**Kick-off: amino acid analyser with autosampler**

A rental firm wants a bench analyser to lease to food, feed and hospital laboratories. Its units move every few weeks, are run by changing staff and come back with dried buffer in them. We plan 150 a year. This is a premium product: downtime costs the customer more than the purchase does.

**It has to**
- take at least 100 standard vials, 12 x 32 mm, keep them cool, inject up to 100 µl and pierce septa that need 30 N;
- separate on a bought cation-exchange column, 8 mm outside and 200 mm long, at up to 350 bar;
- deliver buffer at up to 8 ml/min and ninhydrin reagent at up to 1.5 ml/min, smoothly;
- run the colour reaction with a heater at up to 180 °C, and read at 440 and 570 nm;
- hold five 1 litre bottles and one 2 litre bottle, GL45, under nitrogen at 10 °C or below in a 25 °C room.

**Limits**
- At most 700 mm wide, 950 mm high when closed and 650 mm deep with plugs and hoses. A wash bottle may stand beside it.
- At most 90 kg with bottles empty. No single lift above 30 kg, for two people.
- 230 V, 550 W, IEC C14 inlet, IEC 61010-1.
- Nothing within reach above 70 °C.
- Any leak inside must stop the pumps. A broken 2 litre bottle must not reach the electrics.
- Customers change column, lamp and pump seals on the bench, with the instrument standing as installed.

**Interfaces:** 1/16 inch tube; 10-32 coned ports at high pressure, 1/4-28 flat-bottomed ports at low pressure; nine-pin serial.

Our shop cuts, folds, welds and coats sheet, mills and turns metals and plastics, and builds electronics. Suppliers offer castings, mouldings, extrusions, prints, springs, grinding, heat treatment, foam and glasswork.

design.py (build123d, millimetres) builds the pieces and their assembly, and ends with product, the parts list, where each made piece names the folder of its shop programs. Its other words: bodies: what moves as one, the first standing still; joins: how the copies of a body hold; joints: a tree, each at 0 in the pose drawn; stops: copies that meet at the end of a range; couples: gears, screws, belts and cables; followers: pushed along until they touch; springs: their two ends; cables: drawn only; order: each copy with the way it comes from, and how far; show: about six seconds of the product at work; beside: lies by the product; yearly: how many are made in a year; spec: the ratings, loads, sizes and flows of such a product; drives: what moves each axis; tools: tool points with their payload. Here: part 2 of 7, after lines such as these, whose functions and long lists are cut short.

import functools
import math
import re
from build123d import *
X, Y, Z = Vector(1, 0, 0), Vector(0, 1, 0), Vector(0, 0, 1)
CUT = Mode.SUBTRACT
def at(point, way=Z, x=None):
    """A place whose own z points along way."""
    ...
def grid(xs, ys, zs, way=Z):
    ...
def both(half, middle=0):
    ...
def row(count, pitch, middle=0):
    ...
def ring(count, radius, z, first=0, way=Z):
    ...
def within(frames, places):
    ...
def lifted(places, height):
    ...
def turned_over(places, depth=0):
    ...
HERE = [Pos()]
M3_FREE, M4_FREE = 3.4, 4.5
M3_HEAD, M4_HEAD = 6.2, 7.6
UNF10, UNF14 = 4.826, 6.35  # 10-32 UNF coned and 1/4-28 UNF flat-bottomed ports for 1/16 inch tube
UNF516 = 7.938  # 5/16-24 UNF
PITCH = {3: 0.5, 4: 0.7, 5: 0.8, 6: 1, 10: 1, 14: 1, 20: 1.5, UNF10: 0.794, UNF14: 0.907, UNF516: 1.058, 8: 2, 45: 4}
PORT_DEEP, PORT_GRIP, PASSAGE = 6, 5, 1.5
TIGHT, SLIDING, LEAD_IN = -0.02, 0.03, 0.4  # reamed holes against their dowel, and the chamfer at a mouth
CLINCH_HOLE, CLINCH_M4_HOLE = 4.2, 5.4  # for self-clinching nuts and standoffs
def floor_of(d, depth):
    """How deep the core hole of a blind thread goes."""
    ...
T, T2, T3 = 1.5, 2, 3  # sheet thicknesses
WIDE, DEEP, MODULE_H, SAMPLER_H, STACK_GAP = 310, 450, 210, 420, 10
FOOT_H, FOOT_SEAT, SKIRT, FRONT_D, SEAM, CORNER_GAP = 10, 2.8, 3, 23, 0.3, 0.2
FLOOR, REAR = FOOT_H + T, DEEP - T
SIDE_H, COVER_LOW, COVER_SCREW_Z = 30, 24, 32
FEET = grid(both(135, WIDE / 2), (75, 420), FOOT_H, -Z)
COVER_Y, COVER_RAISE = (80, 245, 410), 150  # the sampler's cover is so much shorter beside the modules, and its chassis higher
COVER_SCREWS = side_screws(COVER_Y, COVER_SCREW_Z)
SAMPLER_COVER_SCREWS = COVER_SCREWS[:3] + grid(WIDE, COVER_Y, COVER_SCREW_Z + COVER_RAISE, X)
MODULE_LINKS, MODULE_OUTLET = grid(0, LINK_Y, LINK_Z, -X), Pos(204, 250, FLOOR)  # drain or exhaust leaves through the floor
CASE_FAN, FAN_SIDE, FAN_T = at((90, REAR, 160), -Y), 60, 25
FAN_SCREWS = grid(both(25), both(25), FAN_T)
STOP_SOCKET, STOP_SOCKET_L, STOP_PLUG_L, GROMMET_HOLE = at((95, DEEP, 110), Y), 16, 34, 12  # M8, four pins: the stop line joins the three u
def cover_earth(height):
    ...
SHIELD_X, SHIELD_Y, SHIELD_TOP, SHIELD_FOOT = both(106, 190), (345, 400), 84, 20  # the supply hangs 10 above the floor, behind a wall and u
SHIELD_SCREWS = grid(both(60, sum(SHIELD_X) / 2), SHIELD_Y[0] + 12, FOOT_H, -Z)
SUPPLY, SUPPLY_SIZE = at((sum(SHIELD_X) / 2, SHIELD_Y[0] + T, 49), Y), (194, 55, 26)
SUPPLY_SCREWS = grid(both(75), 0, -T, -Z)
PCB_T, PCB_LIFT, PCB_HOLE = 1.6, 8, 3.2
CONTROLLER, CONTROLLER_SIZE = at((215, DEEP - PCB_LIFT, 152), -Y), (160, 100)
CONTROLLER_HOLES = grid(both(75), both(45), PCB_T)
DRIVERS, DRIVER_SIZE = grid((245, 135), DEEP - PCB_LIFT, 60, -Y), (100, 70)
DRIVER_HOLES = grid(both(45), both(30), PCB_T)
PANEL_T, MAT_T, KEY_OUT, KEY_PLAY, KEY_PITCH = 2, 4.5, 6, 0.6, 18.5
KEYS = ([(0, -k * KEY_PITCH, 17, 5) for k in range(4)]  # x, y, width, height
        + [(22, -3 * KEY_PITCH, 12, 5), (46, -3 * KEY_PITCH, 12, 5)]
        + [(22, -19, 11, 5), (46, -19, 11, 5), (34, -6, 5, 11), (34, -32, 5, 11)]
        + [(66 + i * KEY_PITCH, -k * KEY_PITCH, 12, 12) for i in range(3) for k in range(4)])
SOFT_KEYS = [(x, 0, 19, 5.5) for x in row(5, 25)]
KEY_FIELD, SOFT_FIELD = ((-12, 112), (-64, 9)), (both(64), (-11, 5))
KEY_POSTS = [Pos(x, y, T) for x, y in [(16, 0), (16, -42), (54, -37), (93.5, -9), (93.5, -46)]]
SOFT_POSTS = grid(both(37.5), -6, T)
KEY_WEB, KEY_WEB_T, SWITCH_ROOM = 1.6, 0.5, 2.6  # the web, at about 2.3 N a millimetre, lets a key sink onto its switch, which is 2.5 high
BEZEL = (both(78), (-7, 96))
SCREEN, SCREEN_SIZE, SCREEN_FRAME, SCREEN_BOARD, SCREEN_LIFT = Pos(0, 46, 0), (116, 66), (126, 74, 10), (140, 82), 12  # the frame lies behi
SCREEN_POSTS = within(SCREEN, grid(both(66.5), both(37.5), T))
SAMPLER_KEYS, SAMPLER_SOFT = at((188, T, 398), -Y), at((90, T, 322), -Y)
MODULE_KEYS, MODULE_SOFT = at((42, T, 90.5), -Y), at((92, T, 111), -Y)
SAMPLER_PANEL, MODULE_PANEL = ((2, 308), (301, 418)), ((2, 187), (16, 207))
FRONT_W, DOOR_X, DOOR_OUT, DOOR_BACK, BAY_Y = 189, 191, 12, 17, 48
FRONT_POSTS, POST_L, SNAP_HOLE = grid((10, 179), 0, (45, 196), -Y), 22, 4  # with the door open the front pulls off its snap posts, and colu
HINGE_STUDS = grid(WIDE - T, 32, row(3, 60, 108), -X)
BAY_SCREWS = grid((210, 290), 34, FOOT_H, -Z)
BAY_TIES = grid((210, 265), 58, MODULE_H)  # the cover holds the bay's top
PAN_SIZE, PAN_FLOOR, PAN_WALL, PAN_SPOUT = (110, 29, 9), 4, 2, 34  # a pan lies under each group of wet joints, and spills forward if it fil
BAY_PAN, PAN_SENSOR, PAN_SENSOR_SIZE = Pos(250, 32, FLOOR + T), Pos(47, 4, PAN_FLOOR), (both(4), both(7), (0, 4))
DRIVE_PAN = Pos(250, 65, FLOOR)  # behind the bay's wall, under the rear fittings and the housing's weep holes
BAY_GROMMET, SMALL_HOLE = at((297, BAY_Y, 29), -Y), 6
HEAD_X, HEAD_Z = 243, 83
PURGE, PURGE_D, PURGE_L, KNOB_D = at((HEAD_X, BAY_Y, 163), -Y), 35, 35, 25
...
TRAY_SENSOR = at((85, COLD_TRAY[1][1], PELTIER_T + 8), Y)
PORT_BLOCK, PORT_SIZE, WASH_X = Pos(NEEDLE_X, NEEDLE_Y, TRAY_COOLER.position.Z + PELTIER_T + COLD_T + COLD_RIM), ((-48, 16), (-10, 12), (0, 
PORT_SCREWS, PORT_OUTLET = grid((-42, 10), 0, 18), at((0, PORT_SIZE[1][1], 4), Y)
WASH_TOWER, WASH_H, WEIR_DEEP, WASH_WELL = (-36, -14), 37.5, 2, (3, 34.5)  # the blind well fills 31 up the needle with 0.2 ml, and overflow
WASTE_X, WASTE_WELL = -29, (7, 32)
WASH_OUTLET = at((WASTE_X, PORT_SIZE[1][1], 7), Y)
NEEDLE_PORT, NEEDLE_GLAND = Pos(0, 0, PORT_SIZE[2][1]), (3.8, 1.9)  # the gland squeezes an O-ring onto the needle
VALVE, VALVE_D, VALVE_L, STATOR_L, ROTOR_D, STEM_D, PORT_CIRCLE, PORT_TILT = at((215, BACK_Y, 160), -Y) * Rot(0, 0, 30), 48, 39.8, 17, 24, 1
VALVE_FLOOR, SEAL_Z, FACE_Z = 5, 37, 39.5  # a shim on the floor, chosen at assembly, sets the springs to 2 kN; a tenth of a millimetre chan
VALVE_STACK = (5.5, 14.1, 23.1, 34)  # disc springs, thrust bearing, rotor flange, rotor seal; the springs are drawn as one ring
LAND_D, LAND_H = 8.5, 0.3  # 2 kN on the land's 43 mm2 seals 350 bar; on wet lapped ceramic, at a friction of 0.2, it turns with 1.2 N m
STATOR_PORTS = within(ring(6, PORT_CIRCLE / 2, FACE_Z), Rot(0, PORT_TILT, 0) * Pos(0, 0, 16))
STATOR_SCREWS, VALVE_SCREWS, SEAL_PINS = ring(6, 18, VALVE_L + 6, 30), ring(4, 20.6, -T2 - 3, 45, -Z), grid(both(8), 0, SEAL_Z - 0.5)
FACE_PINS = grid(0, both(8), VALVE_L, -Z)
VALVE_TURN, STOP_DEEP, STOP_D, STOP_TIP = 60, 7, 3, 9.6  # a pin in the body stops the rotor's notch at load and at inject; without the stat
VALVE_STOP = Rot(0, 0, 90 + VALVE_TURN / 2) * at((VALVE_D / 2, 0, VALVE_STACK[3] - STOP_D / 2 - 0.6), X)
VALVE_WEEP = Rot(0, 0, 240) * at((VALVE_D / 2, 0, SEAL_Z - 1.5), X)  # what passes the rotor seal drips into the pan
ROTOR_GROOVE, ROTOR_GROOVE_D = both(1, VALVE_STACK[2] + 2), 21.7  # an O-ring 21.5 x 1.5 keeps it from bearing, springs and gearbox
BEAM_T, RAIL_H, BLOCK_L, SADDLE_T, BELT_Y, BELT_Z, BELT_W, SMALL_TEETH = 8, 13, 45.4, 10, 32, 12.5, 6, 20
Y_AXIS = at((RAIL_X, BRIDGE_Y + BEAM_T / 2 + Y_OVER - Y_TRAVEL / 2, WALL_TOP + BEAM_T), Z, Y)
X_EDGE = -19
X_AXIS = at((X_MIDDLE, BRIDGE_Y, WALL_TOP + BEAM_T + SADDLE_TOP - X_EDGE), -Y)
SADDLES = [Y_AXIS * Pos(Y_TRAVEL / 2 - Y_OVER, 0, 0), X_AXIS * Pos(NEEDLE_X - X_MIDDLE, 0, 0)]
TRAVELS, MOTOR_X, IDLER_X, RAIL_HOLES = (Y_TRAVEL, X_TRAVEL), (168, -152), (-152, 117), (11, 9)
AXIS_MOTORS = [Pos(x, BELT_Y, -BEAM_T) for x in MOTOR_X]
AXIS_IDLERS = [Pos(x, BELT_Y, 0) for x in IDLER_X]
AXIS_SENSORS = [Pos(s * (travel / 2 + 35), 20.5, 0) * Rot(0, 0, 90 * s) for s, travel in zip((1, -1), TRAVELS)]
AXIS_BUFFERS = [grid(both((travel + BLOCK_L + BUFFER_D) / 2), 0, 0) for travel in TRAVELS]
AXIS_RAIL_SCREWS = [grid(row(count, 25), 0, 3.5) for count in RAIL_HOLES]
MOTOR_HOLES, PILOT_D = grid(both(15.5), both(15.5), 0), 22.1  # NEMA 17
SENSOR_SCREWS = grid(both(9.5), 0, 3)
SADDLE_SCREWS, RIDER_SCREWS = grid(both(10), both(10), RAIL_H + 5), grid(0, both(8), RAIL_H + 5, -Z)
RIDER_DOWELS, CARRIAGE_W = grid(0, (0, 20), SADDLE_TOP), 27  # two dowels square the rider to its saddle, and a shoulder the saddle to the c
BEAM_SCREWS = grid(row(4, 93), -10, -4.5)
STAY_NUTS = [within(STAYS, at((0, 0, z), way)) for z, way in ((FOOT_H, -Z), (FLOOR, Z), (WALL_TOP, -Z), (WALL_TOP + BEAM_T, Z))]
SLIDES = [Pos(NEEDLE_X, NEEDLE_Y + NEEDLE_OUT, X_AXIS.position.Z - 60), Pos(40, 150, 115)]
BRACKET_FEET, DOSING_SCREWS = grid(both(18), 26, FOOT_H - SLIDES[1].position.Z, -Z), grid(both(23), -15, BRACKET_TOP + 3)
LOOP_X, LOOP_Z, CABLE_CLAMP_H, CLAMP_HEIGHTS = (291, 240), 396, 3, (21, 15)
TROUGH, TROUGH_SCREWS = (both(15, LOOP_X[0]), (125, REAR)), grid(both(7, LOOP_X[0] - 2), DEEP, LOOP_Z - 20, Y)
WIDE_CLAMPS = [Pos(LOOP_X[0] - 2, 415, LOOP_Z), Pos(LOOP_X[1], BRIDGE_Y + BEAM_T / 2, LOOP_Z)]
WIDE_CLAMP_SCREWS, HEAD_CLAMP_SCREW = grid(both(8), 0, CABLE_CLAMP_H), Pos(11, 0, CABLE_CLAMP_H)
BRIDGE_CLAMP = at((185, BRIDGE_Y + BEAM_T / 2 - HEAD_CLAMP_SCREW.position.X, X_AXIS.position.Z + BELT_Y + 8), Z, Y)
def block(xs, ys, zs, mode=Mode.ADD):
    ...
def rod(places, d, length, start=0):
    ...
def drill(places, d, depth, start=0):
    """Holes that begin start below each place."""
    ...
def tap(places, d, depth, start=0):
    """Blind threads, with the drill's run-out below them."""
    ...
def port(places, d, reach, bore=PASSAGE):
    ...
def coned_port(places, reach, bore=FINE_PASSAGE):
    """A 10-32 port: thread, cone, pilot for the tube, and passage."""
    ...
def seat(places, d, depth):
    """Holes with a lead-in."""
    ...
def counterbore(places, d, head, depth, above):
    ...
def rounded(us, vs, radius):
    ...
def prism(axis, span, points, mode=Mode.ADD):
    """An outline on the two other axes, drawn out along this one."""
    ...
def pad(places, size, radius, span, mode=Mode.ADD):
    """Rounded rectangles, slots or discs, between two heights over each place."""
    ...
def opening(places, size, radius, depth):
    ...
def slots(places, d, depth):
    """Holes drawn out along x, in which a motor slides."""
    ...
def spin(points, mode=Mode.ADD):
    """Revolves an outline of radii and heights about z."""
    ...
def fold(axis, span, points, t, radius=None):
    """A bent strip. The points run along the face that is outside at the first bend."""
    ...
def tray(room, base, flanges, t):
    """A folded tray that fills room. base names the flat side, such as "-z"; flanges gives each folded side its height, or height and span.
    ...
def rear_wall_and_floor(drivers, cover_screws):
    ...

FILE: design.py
def chassis(height, front, flanges):
    tray(((T, WIDE - T), (front, DEEP), (FOOT_H, height)), "-z", {"+y": height - FOOT_H - T, **flanges}, T)
    for x in (T + 2 * T, WIDE - T - 2 * T):  # the corners clear the cover's bends
        block(both(2 * T, x), (REAR, DEEP), (height - 3 * T, height), CUT)


def make_module_chassis():
    side = (SIDE_H, (BAY_Y + 4, DEEP - 2 * T))
    with BuildPart() as part:
        chassis(MODULE_H, POST_L, {"-x": side, "+x": side, "-y": (MODULE_H - FOOT_H - T, (3 * T, FRONT_W - 3))})
        rear_wall_and_floor(DRIVERS[:1], COVER_SCREWS)
        prism("y", (POST_L, POST_L + T), rounded((24, 165), (40, 185), 8), CUT)
        drill(FRONT_POSTS, SNAP_HOLE, T, POST_L)
        drill(BAY_SCREWS, M3_FREE, T)
        drill(within(DRIVE, PLATE_FEET), M4_FREE, T)
        drill(TRAY_POSTS, CLINCH_HOLE, TRAY_Z)
        drill([MODULE_OUTLET], GROMMET_HOLE, T)
    return part.part


def make_sampler_chassis():
    span = (5, DEEP - 2 * T)
    with BuildPart() as part:
        chassis(SAMPLER_H, 2, {"-x": (SIDE_H, span), "+x": (SIDE_H + COVER_RAISE, span)})
        rear_wall_and_floor(DRIVERS, SAMPLER_COVER_SCREWS)
        drill(FRONT_SCREWS, CLINCH_HOLE, T, T)
        drill(STAY_NUTS[1], 6.6, T)
        drill(TROUGH_SCREWS, M3_FREE, T)
        drill(WALL_FEET[0] + WALL_FEET[1] + within(SLIDES[1], BRACKET_FEET), M4_FREE, T)
        drill(within(TRAY_COOLER, SINK_FEET), M4_FREE, T, -SPACER_H - T)
        drill(within(TRAY_COOLER, DUCT_SCREWS), M3_FREE, T)
        opening(within(TRAY_COOLER, DUCT_GRILLE), (6, 58), 3, T)
        opening(SINK_VENTS, (4, 40), 2, T)
        drill(FLOOR_GROMMETS, GROMMET_HOLE, T)
        drill(SAMPLER_LINKS[:1], SMALL_HOLE, T)
    return part.part


def make_supply_shield():
    front, rear = SHIELD_Y
    with BuildPart() as part:
        fold("x", SHIELD_X, [(front + SHIELD_FOOT, FLOOR), (front, FLOOR), (front, SHIELD_TOP), (rear, SHIELD_TOP)], T)
        drill(SHIELD_SCREWS, CLINCH_HOLE, T, T)
        drill(within(SUPPLY, SUPPLY_SCREWS), M3_FREE, T)
    return part.part


def cover(height, screws, raised=0):
    fold("y", (FRONT_D, DEEP), [(0, COVER_LOW), (0, height), (WIDE, height), (WIDE, COVER_LOW + raised)], T)
    drill(screws, M3_FREE, T)
    drill([cover_earth(height)], 4, T)


def make_module_cover():
    with BuildPart() as part:
        cover(MODULE_H, COVER_SCREWS + BAY_TIES)
        drill(MODULE_LINKS, SMALL_HOLE, T)
    return part.part


def make_sampler_cover():
    with BuildPart() as part:
        cover(SAMPLER_H, SAMPLER_COVER_SCREWS, COVER_RAISE)
        prism("x", (0, T), rounded(*HATCH, 8), CUT)
        drill(HATCH_SCREWS, CLINCH_HOLE, T, T)
        drill(SAMPLER_LINKS[1:], SMALL_HOLE, T)
    return part.part


def make_syringe_hatch():
    with BuildPart() as part:
        prism("x", (-T, 0), rounded(*[(low - HATCH_LAP, high + HATCH_LAP) for low, high in HATCH], 8))
        drill(HATCH_SCREWS, M3_FREE, T)
    return part.part


def key_holes(frame, keys):
    for w, h in sorted({key[2:] for key in keys}):
        size = (w + KEY_PLAY, h + KEY_PLAY)
        pad([frame * Pos(x, y, 0) for x, y, *s in keys if s == [w, h]], size, min(size) / 2, (0, T + PANEL_T), CUT)


def front(width, height, keys, soft):
    depth = FRONT_D - SEAM
    tray(((0, width), (0, depth), (SKIRT, height)), "-y", dict.fromkeys(("-x", "+x", "-z", "+z"), depth), T)
    key_holes(keys, KEYS)
    key_holes(soft, SOFT_KEYS)
    pad([soft * SCREEN], [s + 1 for s in SCREEN_SIZE], 1, (0, T), CUT)
    drill(within(keys, KEY_POSTS) + within(soft, SOFT_POSTS + SCREEN_POSTS), CLINCH_HOLE, T)


def make_module_front():
    with BuildPart() as part:
        front(FRONT_W, MODULE_H, MODULE_KEYS, MODULE_SOFT)
        drill(FRONT_POSTS, CLINCH_M4_HOLE, T)
    return part.part


def make_sampler_front():
    with BuildPart() as part:
        front(WIDE, SAMPLER_H, SAMPLER_KEYS, SAMPLER_SOFT)
        prism("y", (0, T), rounded((WINDOW[0][0] - 1, WINDOW[0][1] + 1), (WINDOW[1][0] - 1, WINDOW[1][1] + 1), 2), CUT)
        drill(FRONT_PLUGS, 9, T)
        drill(WALL_POSTS, CLINCH_HOLE, T)
        drill(FRONT_SCREWS, M3_FREE, T)
    return part.part


def panel(field, keys, soft):
    prism("y", (-PANEL_T, 0), rounded(*field, 1))
    x, _, z = soft.position
    block(both(BEZEL[0][1] + 0.1, x), (-PANEL_T, 0), (z + BEZEL[1][0] - 0.1, field[1][1]), CUT)
    key_holes(keys, KEYS)


def make_module_panel():
    with BuildPart() as part:
        panel(MODULE_PANEL, MODULE_KEYS, MODULE_SOFT)
    return part.part


def make_sampler_panel():
    with BuildPart() as part:
        panel(SAMPLER_PANEL, SAMPLER_KEYS, SAMPLER_SOFT)
    return part.part


def make_display_bezel():
    with BuildPart() as part:
        block(*BEZEL, (T, T + PANEL_T))
        pad([SCREEN], SCREEN_SIZE, 1, (T, T + PANEL_T), CUT)
        key_holes(Pos(), SOFT_KEYS)
    return part.part


def mat(field, keys, posts):
    prism("z", (-MAT_T, 0), rounded(*field, 2))
    for size in sorted({key[2:] for key in keys}):
        places, room = [Pos(x, y, 0) for x, y, *s in keys if tuple(s) == size], [s + 2 * KEY_WEB for s in size]
        pad(places, room, min(room) / 2, (-MAT_T, -KEY_WEB_T), CUT)
        pad(places, size, min(size) / 2, (SWITCH_ROOM - MAT_T, KEY_OUT))
    drill(posts, CLINCH_HOLE + 0.3, MAT_T, T)


def make_key_mat():
    with BuildPart() as part:
        mat(KEY_FIELD, KEYS, KEY_POSTS)
        fillet(part.edges().group_by(Axis.Z)[-1], 1.2)
    return part.part


def make_soft_key_mat():
    with BuildPart() as part:
        mat(SOFT_FIELD, SOFT_KEYS, SOFT_POSTS)
        fillet(part.edges().group_by(Axis.Z)[-1], 1.2)
    return part.part


def board(field, holes):
    with BuildPart() as part:
        prism("z", (0, PCB_T), rounded(*field, 2))
        drill([Pos(h.position.X, h.position.Y, PCB_T) for h in holes], PCB_HOLE, PCB_T)
    return part.part


def make_key_board():
    return board(KEY_FIELD, KEY_POSTS)


def make_soft_key_board():
    return board(SOFT_FIELD, SOFT_POSTS)


def make_controller_board():
    return board([both(s / 2) for s in CONTROLLER_SIZE], CONTROLLER_HOLES)


def make_driver_board():
    return board([both(s / 2) for s in DRIVER_SIZE], DRIVER_HOLES)


def make_amplifier_board():
    return board([both(s / 2) for s in AMPLIFIER_SIZE], AMPLIFIER_HOLES)


# ---------------------------------------------------------------- wet bay and door
def make_bay():
    wall, top = BAY_Y + T, MODULE_H - T
    with BuildPart() as part:
        tray(((DOOR_X, WIDE - T), (DOOR_BACK, wall), (FLOOR, top - 2 * T)), "+y", {"-x": wall - DOOR_BACK, "+x": wall - FRONT_D, "-z": wall - FRONT_D}, T)
        fold("x", (DOOR_X + 4 * T, WIDE - 5 * T), [(BAY_Y, top - 10), (BAY_Y, top), (BAY_Y + 17, top)], T)
        drill([BAY_GROMMET], SMALL_HOLE, T)
        opening([DRIVE * at((0, 0, 0), Y)], [s + 2 for s in HEAD_SIZE], 3, T)
        drill([PURGE], PURGE_NECK[0] + 0.4, T)
        drill(within(PURGE, PURGE_SCREWS), M3_FREE, T)
        drill([UNION], 10.2, T)
        drill(within(STRIP, STRIP_PORTS), 9, T, STRIP_SIZE[2])
        drill(within(STRIP, STRIP_SCREWS), M3_FREE, T)
        drill(within(CLAMP, CLAMP_SCREWS), M4_FREE, T, CLAMP_SIZE[2] + T3)
        drill(BAY_SCREWS + BAY_TIES, CLINCH_HOLE, T, T)
        drill(HINGE_STUDS, 3, T, -T)
    return part.part


def make_door():
    depth, x = DOOR_OUT + DOOR_BACK, CLAMP.position.X
    with BuildPart() as part:
        tray(((DOOR_X, WIDE - T), (-DOOR_OUT, DOOR_BACK), (SKIRT, MODULE_H)), "-y", dict.fromkeys(("-x", "+x", "-z", "+z"), depth), T)
        prism("z", (SKIRT, MODULE_H), rounded(both(16, x), (5, DOOR_BACK + 10), 5), CUT)  # the tubes pass here
    return part.part


def basin(size):
    w, d, h = size
    pad(HERE, (w, d), 3, (0, h))
    pad(HERE, (w - 2 * PAN_WALL, d - 2 * PAN_WALL), 3.2, (PAN_FLOOR, h), CUT)


def make_drip_pan():
    _, d, h = PAN_SIZE
    with BuildPart() as part:
        basin(PAN_SIZE)
        block(both(4, PAN_SPOUT), (-d / 2, 0), (h - 2, h), CUT)
        drill(within(BAY_PAN.inverse(), lifted(BAY_SCREWS, -2 * T)), 8, 2.5)  # it sits over the bay's nuts, or a foot's
        block(both(4, FEET[2].position.X - DRIVE_PAN.position.X), (2, d / 2), (0, 2.5), CUT)
    return part.part


def make_syringe_pan():
    with BuildPart() as part:
        basin(SYRINGE_PAN_SIZE)
    return part.part


def make_union_pan():
    with BuildPart() as part:
        basin(UNION_PAN_SIZE)
    return part.part


def make_port_strip():
    w, h, t = STRIP_SIZE
    with BuildPart() as part:
        block(both(w / 2), both(h / 2), (0, t))
        block((-w / 2 - 10, 0), both(h / 2), (0, 11))  # the ledge carries the legend
        port(STRIP_PORTS + turned_over(STRIP_PORTS, t), UNF14, t / 2)
        tap(STRIP_SCREWS, 3, 7.5, T)
    return part.part


def make_clamp_block():
    w, h, t = CLAMP_SIZE
    with BuildPart() as part:
        block(both(w / 2), both(h / 2), (0, t))
        block(both(CLAMP_GAP[0] / 2), both(h / 2), (t - CLAMP_GAP[1], t), CUT)
        tap(CLAMP_SCREWS, 4, 12, T3)
        tap(turned_over(CLAMP_SCREWS, t + T3), 4, 10)
    return part.part


def make_clamp_bar():
    with BuildPart() as part:
        pad(HERE, CLAMP_SIZE[:2], 1, (CLAMP_SIZE[2], CLAMP_SIZE[2] + T3))
        drill(CLAMP_SCREWS, M4_FREE, T3)
    return part.part


def make_purge_body():
    r, neck, back, mouth = PURGE_D / 2, PURGE_NECK[0] / 2, -PURGE_NECK[1], [Pos(0, 0, PURGE_L)]
    with BuildPart() as part:  # pump, system and sensor always meet under the seat; the waste port lies above it
        spin([(0, back), (neck - 0.5, back), (neck, back + 0.5), (neck, 0), (r - 0.5, 0), (r, 0.5), (r, PURGE_L - 3), (r - 3, PURGE_L), (0, PURGE_L)])
        coned_port(PURGE_PORTS[::2], r)
        coned_port(PURGE_PORTS[1:2], r - 2)
        tap(mouth, UNF516, PURGE_GRIP + 0.5)
        drill(mouth, PURGE_BORE, PURGE_L - PURGE_SEAT)
        tap([SENSOR_PORT], 6, SENSOR_GRIP + 0.5)
        drill([SENSOR_PORT], 2, PURGE_SEAT - back)
        tap(PURGE_SCREWS, 3, 7.5, T)
    return part.part


def make_purge_knob():
    r, tip, stem, thread, (low, high) = KNOB_D / 2, PURGE_SEAT - PURGE_L, PURGE_BORE / 2 - 0.05, UNF516 / 2, PURGE_GROOVE
    groove = [(stem, low), (PURGE_BORE / 2 - 0.8, low), (PURGE_BORE / 2 - 0.8, high), (stem, high)]  # for an O-ring 4 x 1
    with BuildPart() as part:  # its flat tip shuts the seat
        spin([(0, tip), (1.75, tip), (1.75, tip + 2), (stem - 0.3, tip + 2), (stem, tip + 2.3), *groove, (stem, -PURGE_GRIP), (thread - 0.6, -PURGE_GRIP), (thread, 0.6 - PURGE_GRIP),
              (thread, 3), (r - 0.5, 3), (r, 3.5), (r, 14), (r - 2, 16), (0, 16)])
    return part.part


# ---------------------------------------------------------------- pump
def head_block(ys):
    prism("y", ys, rounded(both(HEAD_SIZE[0] / 2), both(HEAD_SIZE[1] / 2), 5))
    drill(HEAD_SCREWS, M4_FREE, HEAD_T + FLUSH_T)
    seat(turned_over(HEAD_DOWELS, ys[1]), 4 + SLIDING, HEAD_DOWEL_L - HEAD_DOWEL_IN - FLUSH_T + 2)


def make_pump_head():
    rear = grid(PLUNGER_X, -FLUSH_T, 0, Y)
    with BuildPart() as part:
        head_block((-FLUSH_T - HEAD_T, -FLUSH_T))
        drill(HEAD_SCREWS, M4_HEAD, 5, -5)
        seat(rear, SEAL_SIZE[0], SEAL_SIZE[1] + BACK_UP_T)
        drill(rear, 3.4, 15)
        tap(CHECK_VALVES, UNF14, CHECK_GRIP + 0.5)
        drill(CHECK_VALVES, PASSAGE, HEAD_SIZE[1] / 2)
        coned_port(HEAD_PORTS[:1], HEAD_SIZE[1] / 2)
        coned_port(HEAD_PORTS[1:], HEAD_SIZE[0] / 2 + PLUNGER_X[1])
    return part.part


def make_flushing_block():
    with BuildPart() as part:
        head_block((-FLUSH_T, 0))
        drill(grid(PLUNGER_X, 0, 0, Y), 3.4, FLUSH_T)
        seat(grid(PLUNGER_X, 0, 0, Y), *SEAL_SIZE)
        coned_port(FLUSH_PORTS, HEAD_SIZE[1] / 2)
    return part.part


def make_seal_retainer():
    r, top = ROD_D / 2 + 0.9, RETAINER_T + 3
    with BuildPart() as part:  # the plunger's spring sits on it, and with 35 N or more holds it against the back of the flushing seal
        spin([(1.7, 0), (r, 0), (r, RETAINER_T - 0.5), (r - 0.5, RETAINER_T), (4.3, RETAINER_T), (4.3, top - 0.5), (3.8, top), (1.7, top)])
    return part.part


def make_pump_housing():
    left, front = at((HOUSING[0][0], CAM_Y, 0), -X), grid(PLUNGER_X, 0, 0, -Y)
    with BuildPart() as part:
        block(*HOUSING)
        drill([left], CAM_ROOM, BEARING_X - HOUSING[0][0])
        drill([left], 22, BEARING_X + 7 + END_FLOAT - HOUSING[0][0])  # seat of a 608 bearing
        drill([left], 16, 2 * HOUSING[0][1])
        drill(front, ROD_D + 2, CAM_Y - 12)
        seat(HEAD_DOWELS, 4 + TIGHT, HEAD_DOWEL_IN + 1.5)
        drill(ROD_KEYS, 3 + TIGHT, HOUSING[2][1] - ROD_D / 2)
        drill(HOUSING_WEEPS, WEEP_D, HOUSING[2][1] - ROD_D / 2)
        tap(HEAD_SCREWS, 4, 10.5, HEAD_T + FLUSH_T - 4.5)
        tap(PLATE_SCREWS, 4, 9, T3)
        tap(within(BEARING_COVER, BEARING_COVER_SCREWS), 3, 7.5, COVER_T)
    return part.part


def make_bearing_cover():
    r, deep = CAM_ROOM / 2 - 0.02, COVER_T - HOUSING[0][0] - BEARING_X
    with BuildPart() as part:
        spin([(5, 0), (29, 0), (29.5, -0.5), (29.5, -COVER_T), (r, -COVER_T), (r, 1 - deep), (r - 1, -deep), (11.5, -deep), (11, 0.5 - deep), (11, 7 - deep), (8, 7 - deep), (8, 8 - deep), (5, 8 - deep)])
        drill(BEARING_COVER_SCREWS, M3_FREE, COVER_T)
        drill(within(INDEX_SENSOR, SENSOR_SCREWS), 3, COVER_T, 3)
    return part.part


def make_camshaft():
    lo, hi = SHAFT_Z
    with BuildPart() as part:  # it runs in grease; the damping cam is milled and polished, not ground
        spin([(0, lo - SPIGOT_L), (SPIGOT_D / 2, lo - SPIGOT_L), (SPIGOT_D / 2, lo), (4, lo), (4, -BEARING_X), (5.5, -BEARING_X), (5.5, BEARING_X), (4, BEARING_X), (4, hi - 0.5), (3.5, hi), (0, hi)])
        rod([Pos(0, CAM_THROW, PLUNGER_X[0])], CAM_D, CAM_W, -CAM_W / 2)
        with BuildSketch(Plane.XY.offset(PLUNGER_X[1])):
            with BuildLine():
                Spline(damping_cam(48), periodic=True)
            make_face()
        extrude(amount=CAM_W / 2, both=True)
        block((3.5, 4), both(4), (PULLEY_X, hi), CUT)  # flat for the pulley's set screw
        block((SPIGOT_FLAT, 4), both(4), (lo - SPIGOT_L, lo), CUT)  # flat for the index disc
        tap([at((0, 0, lo - SPIGOT_L), -Z)], 3, 9)
    return part.part


def make_push_rod():
    r = ROD_D / 2 - 0.02
    with BuildPart() as part:
        spin([(0, 0), (r - 0.5, 0), (r, 0.5), (r, ROD_L - 0.5), (r - 0.5, ROD_L), (0, ROD_L)])
        block(both(FORK_W / 2), both(r), (ROD_PIN - ROLLER_D / 2 - 1, ROD_L), CUT)
        drill([at((r, 0, ROD_PIN), X)], 5, ROD_D)
        opening([at((0, -r, ROD_KEYWAY_Z), -Y)], ROD_KEYWAY[:2], ROD_KEYWAY[0] / 2, ROD_KEYWAY[2])
    return part.part


def make_plunger_spring():
    with BuildPart() as part:
        spin(rounded((4.5, 6), (0, SPRING_L), 0))
    return part.part


def make_motor_plate():
    x, foot = HOUSING[0][1] + T3, FLOOR - HEAD_Z
    with BuildPart() as part:
        fold("y", (6, 160), [(x, HOUSING[2][1] + 2), (x, foot), (x - 30, foot)], T3)
        block((0, x), (0, PLATE_ARCH[0]), (foot, foot + PLATE_ARCH[1]), CUT)
        drill([at((x, CAM_Y, 0), X)], 16, T3)
        slots(lifted(PUMP_MOTOR, T3), 38.4, T3)
        slots(within(PUMP_MOTOR, PUMP_MOTOR_SCREWS), M4_FREE, T3)
        drill(PLATE_SCREWS, M4_FREE, T3)
        drill(PLATE_FEET, CLINCH_M4_HOLE, T3, T)
    return part.part


def make_index_disc():
    with BuildPart() as part:  # its slot passes the sensor as the delivery plunger begins to suck; the gradient valves are timed from there, in shares of the stroke
        with BuildSketch():
            Circle(INDEX_D / 2)
            Circle(SPIGOT_D / 2 + SPIGOT_PLAY, mode=CUT)
            with Locations((SPIGOT_FLAT + SPIGOT_PLAY, 0)):
                Rectangle(SPIGOT_D / 2, SPIGOT_D, align=(Align.MIN, Align.CENTER))
        extrude(amount=INDEX_T)
        block((INDEX_D / 2 - 6, INDEX_D), both(1), (0, INDEX_T), CUT)
    return part.part


# ---------------------------------------------------------------- gradient unit
def equipment_tray():
    tray((*TRAY, (TRAY_Z - T, TRAY_Z + 10)), "-z", dict.fromkeys(("-x", "+x", "-y", "+y"), 10), T)
    drill(TRAY_POSTS + [LEAK_SENSOR], M3_FREE, T)


def make_gradient_tray():
    with BuildPart() as part:
        equipment_tray()
        drill(within(DEGASSER, DEGASSER_SCREWS) + within(VACUUM_PUMP, PAIR_SCREWS) + within(GRADIENT, GRADIENT_SCREWS) + within(MIXER, MIXER_FEET), M3_FREE, T)
        drill(within(within(PRECOLUMN, CLIPS), CLIP_SCREW), M3_FREE, T, T2)
    return part.part


def make_gradient_manifold():
    w, d, h = GRADIENT_SIZE
    with BuildPart() as part:
        block(both(w / 2), both(d / 2), (0, h))
        tap(GRADIENT_VALVES, 10, GRADIENT_GRIP + 0.5)
        drill(GRADIENT_VALVES, NECK_SEAT, RING_ROOM)
        drill(GRADIENT_VALVES, *NOSE_SEAT, GRADIENT_FLOOR)
        drill(GRADIENT_VALVES, PASSAGE, h - GALLERY_Z)
        port(GRADIENT_PORTS[:4], UNF14, d / 2 - 4)
        port(GRADIENT_PORTS[4:], UNF14, d / 2)
        port(GALLERY_ENDS, UNF14, w / 2, GALLERY_D)
        tap(GRADIENT_SCREWS, 3, 7.5, T)
    return part.part


def make_mixer_chamber():
    r, well = MIXER_D / 2, WELL[0] / 2
    with BuildPart() as part:
        spin([(0, 0), (r, 0), (r, MIXER_H), (well + 2, MIXER_H), (well + 2, MIXER_H - RING_ROOM), (well, MIXER_H - RING_ROOM), (well, WELL_FLOOR), (0, WELL_FLOOR)])
        port(MIXER_PORTS, UNF14, r - well + 1)
        tap(MIXER_SCREWS, 3, 10, MIXER_LID_H + 2)
        tap(MIXER_FEET, 3, 7.5, T)
    return part.part


def make_mixer_lid():
    r, top, plug = MIXER_D / 2, MIXER_H + MIXER_LID_H, WELL[0] / 2 - 0.05
    with BuildPart() as part:
        spin([(0, WELL_ROOF), (plug - 0.3, WELL_ROOF), (plug, WELL_ROOF + 0.3), (plug, MIXER_H), (r, MIXER_H), (r, top), (4.5, top), (4.5, WELL_ROOF + 1.5), (0, WELL_ROOF + 1.5)])
        drill(MIXER_SCREWS, M3_FREE, MIXER_LID_H, 2)
    return part.part


# ---------------------------------------------------------------- cooler, oven
def make_heat_sink():
    with BuildPart() as part:
        block(both(SINK / 2), both(SINK_L / 2), (-SINK, 0))
        for x in row(6, 7):
            block(both(2.5, x), both(SINK_L / 2), (-SINK, -SINK_WALL), CUT)
        tap(within(SINK_FAN, FAN_SCREWS), 3, 7.5, FAN_T)
        tap(COLD_SCREWS, 3, 7.5)
        tap(SINK_FEET, 4, 9)
    return part.part

def make_reaction_tray():
    with BuildPart() as part:
        equipment_tray()
        drill(within(OVEN, SINK_FEET), M4_FREE, T, -T)
        drill(within(HEATER, CORE_SCREWS + GUARD_POSTS) + [TEE], M3_FREE, T)
        drill(within(OPTICS, lifted(OPTICS_FEET, OPTICS_LIFT + T)) + within([FLUSH_VALVE, BACK_PRESSURE, LINE_RELIEF], PAIR_SCREWS), M3_FREE, T)
        drill(UNION_FEET, M3_FREE, T, T)
    return part.part


def make_tray_union_bracket():
    x, y, z = COLUMN_UNION.position
    with BuildPart() as part:
        fold("y", both(11, y), [(x, z + 10), (x, TRAY_Z), (UNION_FEET[0].position.X - 6, TRAY_Z)], T)
        drill([COLUMN_UNION], 10.2, T)
        drill(UNION_FEET, M3_FREE, T)
    return part.part


def make_oven_block():
    w, length, _ = OVEN_SIZE
    with BuildPart() as part:
        block(both(w / 2), both(length / 2), (PELTIER_T, OVEN_TOP - OVEN_GAP))
        block(both(COLUMN_CARRIER_W / 2 + CHANNEL_PLAY), both(length / 2), (CHANNEL_Z, OVEN_TOP), CUT)
        counterbore(lifted(COLD_SCREWS, 11), M3_FREE, M3_HEAD, 7, OVEN_TOP - 11)
        drill(OVEN_MAGNETS, OVEN_MAGNET[0] + 0.1, OVEN_MAGNET[1] + MAGNET_SUNK)
        drill([OVEN_SENSOR], 3.1, 20)
    return part.part


def make_column_carrier():
    ys = both(OVEN_SIZE[1] / 2)
    with BuildPart() as part:
        prism("z", (CHANNEL_Z, OVEN_TOP - OVEN_GAP), rounded(both(COLUMN_CARRIER_W / 2), ys, 2))
        block(both(COLUMN_D / 2 + 0.05), ys, (OVEN_TOP - COLUMN_D, OVEN_TOP), CUT)
        block(both(RETURN_W / 2 + 0.1, RETURN_X), ys, (OVEN_TOP - OVEN_GAP - RETURN_W, OVEN_TOP), CUT)
        drill(turned_over(OVEN_MAGNETS), OVEN_MAGNET[0] + 0.1, OVEN_MAGNET[1] + MAGNET_SUNK)
        tap(OVEN_LID_SCREWS, 3, 7, T3)
        tap(GRIP_SCREWS, 3, 9, 8)
    return part.part


def make_carrier_grip():
    w, (front, rear), top = COLUMN_CARRIER_W / 2 + 0.4, GRIP_Y, GRIP_Z[1]
    with BuildPart() as part:  # it closes the jacket's mouth, and stays cool
        prism("z", GRIP_Z, rounded(both(w), GRIP_Y, 2))
        prism("z", (CHANNEL_Z - 1, top), rounded(both(8), (front + 20, rear + 10), 5.5), CUT)  # the column's nut and fitting
        for x in (0, RETURN_X):  # the two capillaries
            block(both(1.6, x), GRIP_Y, (OVEN_TOP - COLUMN_D / 2 - 1 if x == 0 else OVEN_TOP - OVEN_GAP - RETURN_W, top), CUT)
        block(both(w), (front + 3, front + 10), (GRIP_Z[0], CHANNEL_Z - 1), CUT)  # for a fingertip
        counterbore(GRIP_SCREWS, M3_FREE, M3_HEAD, 8, rear - front - 8)
    return part.part


def make_oven_lid():
    with BuildPart() as part:
        pad(HERE, (COLUMN_CARRIER_W, OVEN_SIZE[1] - 2), 2, (OVEN_TOP, OVEN_TOP + T3))
        drill(OVEN_LID_SCREWS, M3_FREE, T3)
    return part.part


def make_oven_jacket():
    w, length, h = JACKET_SIZE
    with BuildPart() as part:
        pad(HERE, (w, length), 8, (0, h))
        prism("z", (0, OVEN_TOP - OVEN_GAP), rounded(both(OVEN_SIZE[0] / 2 + 0.5), (-OVEN_SIZE[1] / 2 - 18, OVEN_SIZE[1] / 2 + 3), 7), CUT)
        prism("z", (0, GRIP_Z[1] + 0.5), rounded(both(COLUMN_CARRIER_W / 2 + 0.8), (-length, length / 2 - JACKET_WALL), 7), CUT)  # the carrier's tunnel
    return part.part


def make_reactor_core():
    r = CORE_D / 2
    with BuildPart() as part:
        spin([(0, 0), (r, 0), (r, 5), (COIL_D / 2, 5), (COIL_D / 2, CORE_H - 5), (r, CORE_H - 5), (r, CORE_H), (0, CORE_H)])
        tap(lifted(CORE_SCREWS, CORE_H) + turned_over(CORE_SCREWS), 3, 9)
        for x, d, length in CORE_BORES:
            drill([Pos(x, 0, CORE_H)], d + 0.1, length)
    return part.part


def make_reactor_cap():
    with BuildPart() as part:
        rod(HERE, CAP_D, CAP_T)
        drill(lifted(CORE_SCREWS + COIL_EXITS, CAP_T), M3_FREE, CAP_T)
        for x, *_ in CORE_BORES:
            drill([Pos(x, 0, CAP_T)], 5, CAP_T)
    return part.part


def make_reactor_guard():
    with BuildPart() as part:
        with BuildSketch():
            Rectangle(GUARD_SIDE, GUARD_SIDE)
            offset(amount=-GUARD_WALL, mode=CUT)
        extrude(amount=GUARD_H)
        drill(GUARD_VENTS, GUARD_AIR, GUARD_WALL)
    return part.part


def make_guard_lid():
    with BuildPart() as part:
        pad(HERE, (GUARD_SIDE, GUARD_SIDE), 2, (GUARD_H, GUARD_H + T3))
        drill(lifted(GUARD_POSTS, GUARD_H + T3), M3_FREE, T3)
        drill(lifted(COIL_EXITS + [Pos(x, 0, 0) for x, *_ in CORE_BORES], GUARD_H + T3), 5, T3)
    return part.part


def make_lamp_house():
    core, fin = LAMP_CORE_D / 2, FIN_D / 2
    gaps = [LAMP_BREAK + FIN_T + k * FIN_PITCH for k in range(LAMP_FINS - 1)]
    fins = [corner for z in gaps for corner in ((fin, z), (core, z), (core, z + FIN_PITCH - FIN_T), (fin, z + FIN_PITCH - FIN_T))]
    with BuildPart() as part:
        spin([(0, LAMP_BREAK), (fin, LAMP_BREAK), *fins, (fin, LAMP_BREAK + LAMP_HOUSE_L), (0, LAMP_BREAK + LAMP_HOUSE_L)])
        drill([LAMP_SEAT], 14 - PITCH[14], LAMP_HOUSE_L)
        drill([LAMP_SEAT], 14, 6)
        drill(LAMP_SCREWS, M3_FREE, LAMP_HOUSE_L)
    return part.part


def make_lamp_spacer():
    with BuildPart() as part:
        rod(HERE, LAMP_CORE_D, LAMP_BREAK)
        drill([LAMP_SEAT], 16, LAMP_HOUSE_L + LAMP_BREAK)
        drill(LAMP_SCREWS, M3_FREE, LAMP_HOUSE_L + LAMP_BREAK)
    return part.part


def make_photometer_block():
    w, length, h = OPTICS_SIZE
    with BuildPart() as part:
        block(both(w / 2), both(length / 2), (0, h))
        drill(OPTIC_MOUTHS[:1], 9, length / 2 + CELL_Y)
        drill(OPTIC_MOUTHS[1:2], 9, length / 2 - CELL_Y)
        for mouth, y in zip(OPTIC_MOUTHS, LENS_Y):
            drill([mouth], LENS_D + 0.1, abs(mouth.position.Y - y))
        tap(OPTIC_MOUTHS[1:], 14, 6)
        tap(within(OPTIC_MOUTHS[0], LAMP_SCREWS), 3, 7, LAMP_BREAK + LAMP_HOUSE_L)
        drill(OPTIC_MOUTHS[2:], 13, w / 2)
        opening([Pos(0, CELL_Y, h)], [s + 0.2 for s in CELL_SIZE[:2]], 3.5, CELL_SIZE[2])
        drill([Pos(0, MIRROR_Y, h)], MIRROR_D + 0.2, CELL_SIZE[2])
        tap(OPTICS_LID_SCREWS, 3, 6, T)
        tap(within(AMPLIFIER, AMPLIFIER_HOLES), 3, 6, PCB_T + AMPLIFIER_LIFT + T)
        tap(OPTICS_FEET, 3, 7.5)
    return part.part


def make_photometer_lid():
    w, length, h = OPTICS_SIZE
    with BuildPart() as part:
        pad(HERE, (w, length), 2, (h, h + T))
        opening([Pos(0, CELL_Y, h + T)], (9, 17), 4.5, T)
        drill(OPTICS_LID_SCREWS, M3_FREE, T)
        drill(within(AMPLIFIER, AMPLIFIER_HOLES), M3_FREE, T, PCB_T + AMPLIFIER_LIFT)
    return part.part


CELL_AXIS = BEAM_Z - OPTICS_SIZE[2] + CELL_SIZE[2]
CELL_WINDOWS = [at((0, s * CELL_SIZE[1] / 2, CELL_AXIS), Y * s) for s in (-1, 1)]


def make_flow_cell():
    with BuildPart() as part:
        pad(HERE, CELL_SIZE[:2], 3.6, (0, CELL_SIZE[2]))
        tap(CELL_WINDOWS, UNF14, CELL_THREAD)
        drill(CELL_WINDOWS[:1], CELL_BORE, CELL_SIZE[1])
        coned_port(CELL_PORTS, CELL_SIZE[2] - CELL_AXIS, CELL_RISER)
    return part.part


# ---------------------------------------------------------------- sampler compartment
def side_wall(k, rear, top):
    """The wall, its foot, and the lip that the window lies against."""
    x, s, lip = WALL_X[k], (1, -1)[k], WALL_POSTS[k].position.Z + 5
    y0, z0 = PANE_T + 2 * T2, FLOOR + 2 * T2
    prism("x", (x, x + s * T2), [(y0, z0), (rear, z0), (rear, top), (40, top), (40, lip), (y0, lip)])
    fold("y", (95, 335), [(x, z0 + 5), (x, FLOOR), (x + s * 22, FLOOR)], T2)
    fold("z", (DECK_Z + LINING_T + 1, lip), [(x, y0 + 5), (x, PANE_T), (x + s * (17, 23)[k], PANE_T)], T2)
    drill(WALL_FEET[k], CLINCH_M4_HOLE, T2, T)
    drill(WALL_SCREWS[k], M3_FREE, T2)
    drill(WALL_POSTS[k:k + 1], M3_FREE, T2, PANE_T)


def make_left_wall():
    x = WALL_X[0] + T2
    with BuildPart() as part:
        side_wall(0, 410, WALL_TOP - 2 * T2)
        fold("y", (95, 410), [(x, WALL_TOP - 10), (x, WALL_TOP), (x - 26, WALL_TOP)], T2)  # carries the Y beam
        drill(within(Y_AXIS, BEAM_SCREWS), CLINCH_M4_HOLE, T2, BEAM_T - 4.5)
        drill(within(Y_AXIS, AXIS_BUFFERS[0]), M4_FREE, T2, BEAM_T)  # room for the tips of the buffers' screws
        block((WALL_X[0], WALL_X[0] + 20), (PANE_T, PANE_T + 3 * T2), both(REED_NOTCH / 2, REED.position.Z), CUT)  # the reed switch bridges this gap in the lip
        drill(WALL_HOLES[2:3], WALL_HOLE, T2)
        prism("x", (x - T2, x), rounded((BACK_Y + 25, 400), (28, 220), 8), CUT)  # the harness passes here
        prism("x", (x - T2, x), rounded((120, 290), (35, 80), 8), CUT)
    return part.part


def make_right_wall():
    with BuildPart() as part:
        side_wall(1, BACK_Y + 22, BACK_Z[1])
        drill(WALL_HOLES[4:], WALL_HOLE, T2)
        drill(UNION_BRACKET_SCREWS, CLINCH_HOLE, T2, T)
    return part.part


def make_wall_union_bracket():
    x = WALL_X[1] - T2
    with BuildPart() as part:
        fold("y", UNION_WIDTH, [(UNION_X - 9, UNION_Z), (x, UNION_Z), (x, UNION_BRACKET_SCREWS[0].position.Z - 6)], T)
        drill(WALL_UNIONS, 10.2, T)
        drill(UNION_BRACKET_SCREWS, M3_FREE, T)
    return part.part


BETWEEN_WALLS = (WALL_X[0] + T2, WALL_X[1] - T2)


def make_back_wall():
    with BuildPart() as part:
        tray((BETWEEN_WALLS, (BACK_Y, BACK_Y + 20), BACK_Z), "-y", {"-x": 20, "+x": 20}, T2)
        drill(WALL_SCREWS[0][2:] + WALL_SCREWS[1][2:], CLINCH_HOLE, T2, T2)
        drill([VALVE], 12, T2)
        drill(within(VALVE, VALVE_SCREWS), M3_FREE, T2, 3)
        drill(WALL_HOLES[:2], WALL_HOLE, T2)
    return part.part


DECK_Y = (PANE_T + 3, BACK_Y - 1)


def make_compartment_floor():
    x, y, _ = TRAY_COOLER.position
    with BuildPart() as part:
        tray((BETWEEN_WALLS, DECK_Y, (DECK_Z - 18, DECK_Z)), "+z", {"-x": 18, "+x": 18}, T2)
        drill(WALL_SCREWS[0][:2] + WALL_SCREWS[1][:2], CLINCH_HOLE, T2, T2)
        prism("z", (DECK_Z - T2, DECK_Z), rounded(both(SINK / 2 + 18, x), (y - SINK_L / 2 - 3, y + SINK_L / 2 + FAN_T + 8), 4), CUT)
        drill([TRAY_COOLER * TRAY_DRAIN], 12, DECK_Z, -DECK_Z)
        drill(WALL_HOLES[3:4], WALL_HOLE, T2)
    return part.part


def make_floor_lining():
    x, y, _ = TRAY_COOLER.position
    with BuildPart() as part:
        block(BETWEEN_WALLS, DECK_Y, (DECK_Z, DECK_Z + LINING_T))
        block(both(COLD_TRAY[0][1] + 0.5, x), (y + COLD_TRAY[1][0] - 0.5, y + COLD_TRAY[1][1] + 0.5), (DECK_Z, DECK_Z + LINING_T), CUT)
        block(both(10, WASTE_XY[0]), both(10, WASTE_XY[1]), (DECK_Z, DECK_Z + LINING_T), CUT)
    return part.part


def make_cooled_tray():
    top = PELTIER_T + COLD_T
    with BuildPart() as part:
        prism("z", (PELTIER_T, top + COLD_RIM), rounded(*COLD_TRAY, 3))
        pad(RACK_POCKETS, [s + 2 * RACK_PLAY for s in RACK_SIZE[:2]], RACK_R - 0.3, (0, COLD_RIM), CUT)
        pad(grid(both(GUTTER_X), sum(GUTTER_Y) / 2, top), (GUTTER_W, GUTTER_Y[1] - GUTTER_Y[0] + GUTTER_W), GUTTER_W / 2, (-GUTTER_DEEP, 0), CUT)
        block(both(GUTTER_X), both(GUTTER_W / 2, GUTTER_Y[1]), (top - GUTTER_DEEP, top + COLD_RIM), CUT)
        drill([TRAY_DRAIN], 5, COLD_T)
        counterbore(lifted(COLD_SCREWS, 10.5), M3_FREE, M3_HEAD, 7, 4)
        tap(within(TRAY_COOLER.inverse() * PORT_BLOCK, PORT_SCREWS), 3, 8.5, 18)
        drill([TRAY_SENSOR], 3.1, 20)
    return part.part


def make_tray_foam():
    with BuildPart() as part:
        prism("z", (0, PELTIER_T), rounded(*COLD_TRAY, 3))
        prism("z", (0, PELTIER_T), rounded((-PELTIER / 2 - 1, 45), both(46), 1), CUT)  # the modules, their fuses and their leads
        drill(lifted(COLD_SCREWS, PELTIER_T), 5, PELTIER_T)
        drill([TRAY_DRAIN], 12, PELTIER_T, -PELTIER_T)
    return part.part


def make_fin_cover():
    with BuildPart() as part:  # it makes the air pass the whole length of the fins
        pad(HERE, (SINK + 4, SINK_L - 2), 2, (-SINK - FIN_COVER_T, -SINK))
        drill(SINK_FEET, 9, FIN_COVER_T, -FIN_COVER_T)
    return part.part


def make_exhaust_duct():
    (front, rear), inner, t, sill = DUCT_Y, SINK / 2 + 0.5, DUCT_WALL, -SINK - 0.5
    with BuildPart() as part:
        prism("x", both(inner + t), [(front, DUCT_FLOOR), (rear, DUCT_FLOOR), (rear, DUCT_TOP, 40), (front, DUCT_TOP)])
        block(both(inner + t), (front - 11, front), (sill - t, DUCT_TOP))  # a collar round the fan
        pad([Pos(0, sum(DUCT_Y) / 2, DUCT_FLOOR)], (94, 12), 3, (0, 3))
        prism("x", both(inner), [(front + t, DUCT_FLOOR), (rear - t, DUCT_FLOOR), (rear - t, DUCT_TOP - t, 40 - t), (front + t, DUCT_TOP - t)], CUT)
        block(both(inner), (front - 11, front + t), (sill, DUCT_TOP - t), CUT)
        block(both(inner), (front - 11, front), (sill, DUCT_TOP), CUT)
        drill(DUCT_SCREWS, M3_FREE, 3, T)
    return part.part


def make_vial_rack():
    w, length, h = RACK_SIZE
    with BuildPart() as part:
        pad(HERE, (w, length), RACK_R, (0, h))
        drill(grid(*[row(n, p) for n, p in zip(VIAL_ROWS, VIAL_PITCH)], h), VIAL_D, h - 4)
        tap(RACK_SCREWS, 3, 5, 1)
    return part.part


def make_rack_front():
    (w, length, h), (root, tip, reach) = RACK_SIZE, RACK_GRIP
    y = -length / 2
    with BuildPart() as part:
        block(both(w / 2), (y - 1, y), (3, h - 3))
        fold("x", both(root / 2), [(y, 10), (y, h - 1), (y - reach, h - 1)], 1)  # the finger grip
        for s in (-1, 1):
            prism("z", (h - 2, h - 1), [(s * root / 2, y - 3), (s * root / 2, y - reach), (s * tip / 2, y - reach)], CUT)
        block(RACK_SLOTS_X, (y - 1, y), (3, 13), CUT)
        block(RACK_SLOTS_X, (y - 1, y), (15, 19), CUT)
        drill(RACK_SCREWS, M3_FREE, 1)
    return part.part


def make_window():
    with BuildPart() as part:
        prism("y", (0, PANE_T), rounded(*WINDOW, 1.5))
        drill(WINDOW_MAGNETS, 6.1, PANE_T)
    return part.part


def make_window_handle():
    w, h = HANDLE_W / 2, (WINDOW[1][1] - WINDOW[1][0]) / 2 + 1
    with BuildPart() as part:
        block(both(w), both(h), (0, 3))
        pad(HERE, (6, 2 * h), 3, (3, HANDLE_T))
    return part.part


def make_port_block():
    top, wash, waste = PORT_SIZE[2][1], Pos(WASH_X, 0, WASH_H), Pos(WASTE_X, 0, WASH_H)
    with BuildPart() as part:
        block(*PORT_SIZE)
        block(WASH_TOWER, PORT_SIZE[1], (top, WASH_H))
        counterbore(PORT_SCREWS, M3_FREE, M3_HEAD, 18, 4)
        port([NEEDLE_PORT], UNF14, top - 2.5, 1.6)
        drill([NEEDLE_PORT], *NEEDLE_GLAND, floor_of(UNF14, PORT_DEEP))
        coned_port([PORT_OUTLET], PORT_SIZE[1][1] - 0.3)
        opening([Pos(sum(WASH_TOWER) / 2, 0, WASH_H)], (18, 10), 4, WEIR_DEEP)
        drill([wash], *WASH_WELL)
        drill([waste], *WASTE_WELL)
        tap([WASH_OUTLET], 5, 5.5)
        drill([WASH_OUTLET], 2.8, PORT_SIZE[1][1] - 1.5)
    return part.part


# ---------------------------------------------------------------- injection valve
def make_valve_body():
    r, bore = VALVE_D / 2, ROTOR_D / 2 + 0.1
    with BuildPart() as part:
        spin([(STEM_D / 2, 0), (r - 0.5, 0), (r, 0.5), (r, VALVE_L), (bore + 0.5, VALVE_L), (bore, VALVE_L - 0.5), (bore, VALVE_FLOOR), (STEM_D / 2, VALVE_FLOOR)])
        drill([VALVE_STOP], STOP_D + TIGHT, r - bore + 1)
        drill([VALVE_WEEP], WEEP_D, r - bore + 1)
        tap(STATOR_SCREWS, 4, 10, 6)
        tap(VALVE_SCREWS, 3, 8.5, T2 + 3)
    return part.part


def make_valve_stator():
    r, (r0, _, z0), slope = VALVE_D / 2, STATOR_PORTS[0].position, math.tan(math.radians(PORT_TILT))
    top, boss, land = FACE_Z + STATOR_L, 14, LAND_D / 2
    with BuildPart() as part:  # the ports stand square to the cone, and meet the ceramic face on one circle
        spin([(0, FACE_Z), (land, FACE_Z), (land, VALVE_L), (r, VALVE_L), (r, VALVE_L + 6), (boss, VALVE_L + 6), (boss, z0 - (boss - r0) * slope), (r0 - (top - z0) / slope, top), (0, top)])
        coned_port(STATOR_PORTS, 17, 0.8)
        drill(FACE_PINS, 2 + TIGHT, 4.5)
        drill(STATOR_SCREWS, M4_FREE, 6)
    return part.part


def make_valve_rotor():
    r, stem, (_, _, low, high) = ROTOR_D / 2, STEM_D / 2 - 0.03, VALVE_STACK
    groove = [(r, ROTOR_GROOVE[0]), *[(ROTOR_GROOVE_D / 2, z) for z in ROTOR_GROOVE], (r, ROTOR_GROOVE[1])]
    with BuildPart() as part:
        spin([(0, 1), (stem - 0.5, 1), (stem, 1.5), (stem, low), (r, low), *groove, (r, high - 0.3), (r - 0.3, high), (0, high)])
        block(both(stem), both(1.5), (1, 7), CUT)  # takes the gearbox's tang
        drill(SEAL_PINS, 2, 7.5)
        half = math.radians(VALVE_TURN / 2)
        wall = lambda y: STOP_D / 2 / math.cos(half) + y * math.tan(half)
        prism("z", (high - STOP_DEEP, high), [(wall(6), 6, 1.6), (wall(r + 1), r + 1), (-wall(r + 1), r + 1), (-wall(6), 6, 1.6)], CUT)
    return part.part


def make_rotor_seal():
    with BuildPart() as part:
        rod(HERE, ROTOR_D, SEAL_Z - LAND_H - VALVE_STACK[3], VALVE_STACK[3])
        rod(HERE, LAND_D, LAND_H, SEAL_Z - LAND_H)
        drill(SEAL_PINS, 2.05, 4, -1)
        chord = PORT_CIRCLE / 2  # each groove joins two ports
        opening(within(ring(3, chord * math.cos(math.radians(30)), SEAL_Z, 30), Rot(0, 0, 90)), (chord + 1.2, 1.2), 0.6, 0.6)
    return part.part


# ---------------------------------------------------------------- gantry
def beam_holes(k):
    drill(AXIS_RAIL_SCREWS[k], 3, BEAM_T, 3.5)
    drill(AXIS_BUFFERS[k], 3, BEAM_T)
    drill(within(AXIS_SENSORS[k], SENSOR_SCREWS), 3, BEAM_T, 3)
    drill([AXIS_IDLERS[k]], 5, BEAM_T)
    slots(lifted(AXIS_MOTORS[k], BEAM_T), PILOT_D + 0.2, BEAM_T)
    slots(within(lifted(AXIS_MOTORS[k], BEAM_T), MOTOR_HOLES), 3.6, BEAM_T)


def make_y_beam():
    with BuildPart() as part:
        prism("z", (-BEAM_T, 0), rounded((IDLER_X[0] - 13, MOTOR_X[0] + 23), (-18, BELT_Y + 21), 4))
        beam_holes(0)
        drill(within(Y_AXIS.inverse(), STAY_NUTS[3]), 6.6, BEAM_T)
        counterbore(BEAM_SCREWS, M4_FREE, M4_HEAD, BEAM_T, 4.5)
    return part.part


def make_x_beam():
    x0, x1, top = MOTOR_X[1] - 22, IDLER_X[1] + 7, BELT_Y + 22
    clamp = X_AXIS.inverse() * WIDE_CLAMPS[1]
    (left, right), level = both(16, clamp.position.X), clamp.position.Y
    tab = [(right, BELT_Y + 8, 6), (right, level, 2), (left, level, 2), (left, BELT_Y + 8, 6)]  # carries the cable clamp
    with BuildPart() as part:
        prism("z", (-BEAM_T, 0), [(x0, X_EDGE, 3), (x1, X_EDGE, 3), (x1, BELT_Y + 8, 3), *tab, (x0 + 80, BELT_Y + 8, 12), (x0 + 55, top, 5), (x0, top, 3)])
        beam_holes(1)
        tap(within(X_AXIS.inverse() * SADDLES[0], RIDER_SCREWS), 4, 9, 5)
        seat(within(X_AXIS.inverse() * SADDLES[0], turned_over(RIDER_DOWELS)), 3 + SLIDING, 7)
        tap(within(clamp, WIDE_CLAMP_SCREWS) + [X_AXIS.inverse() * BRIDGE_CLAMP * HEAD_CLAMP_SCREW], 3, 6, CABLE_CLAMP_H)
    return part.part
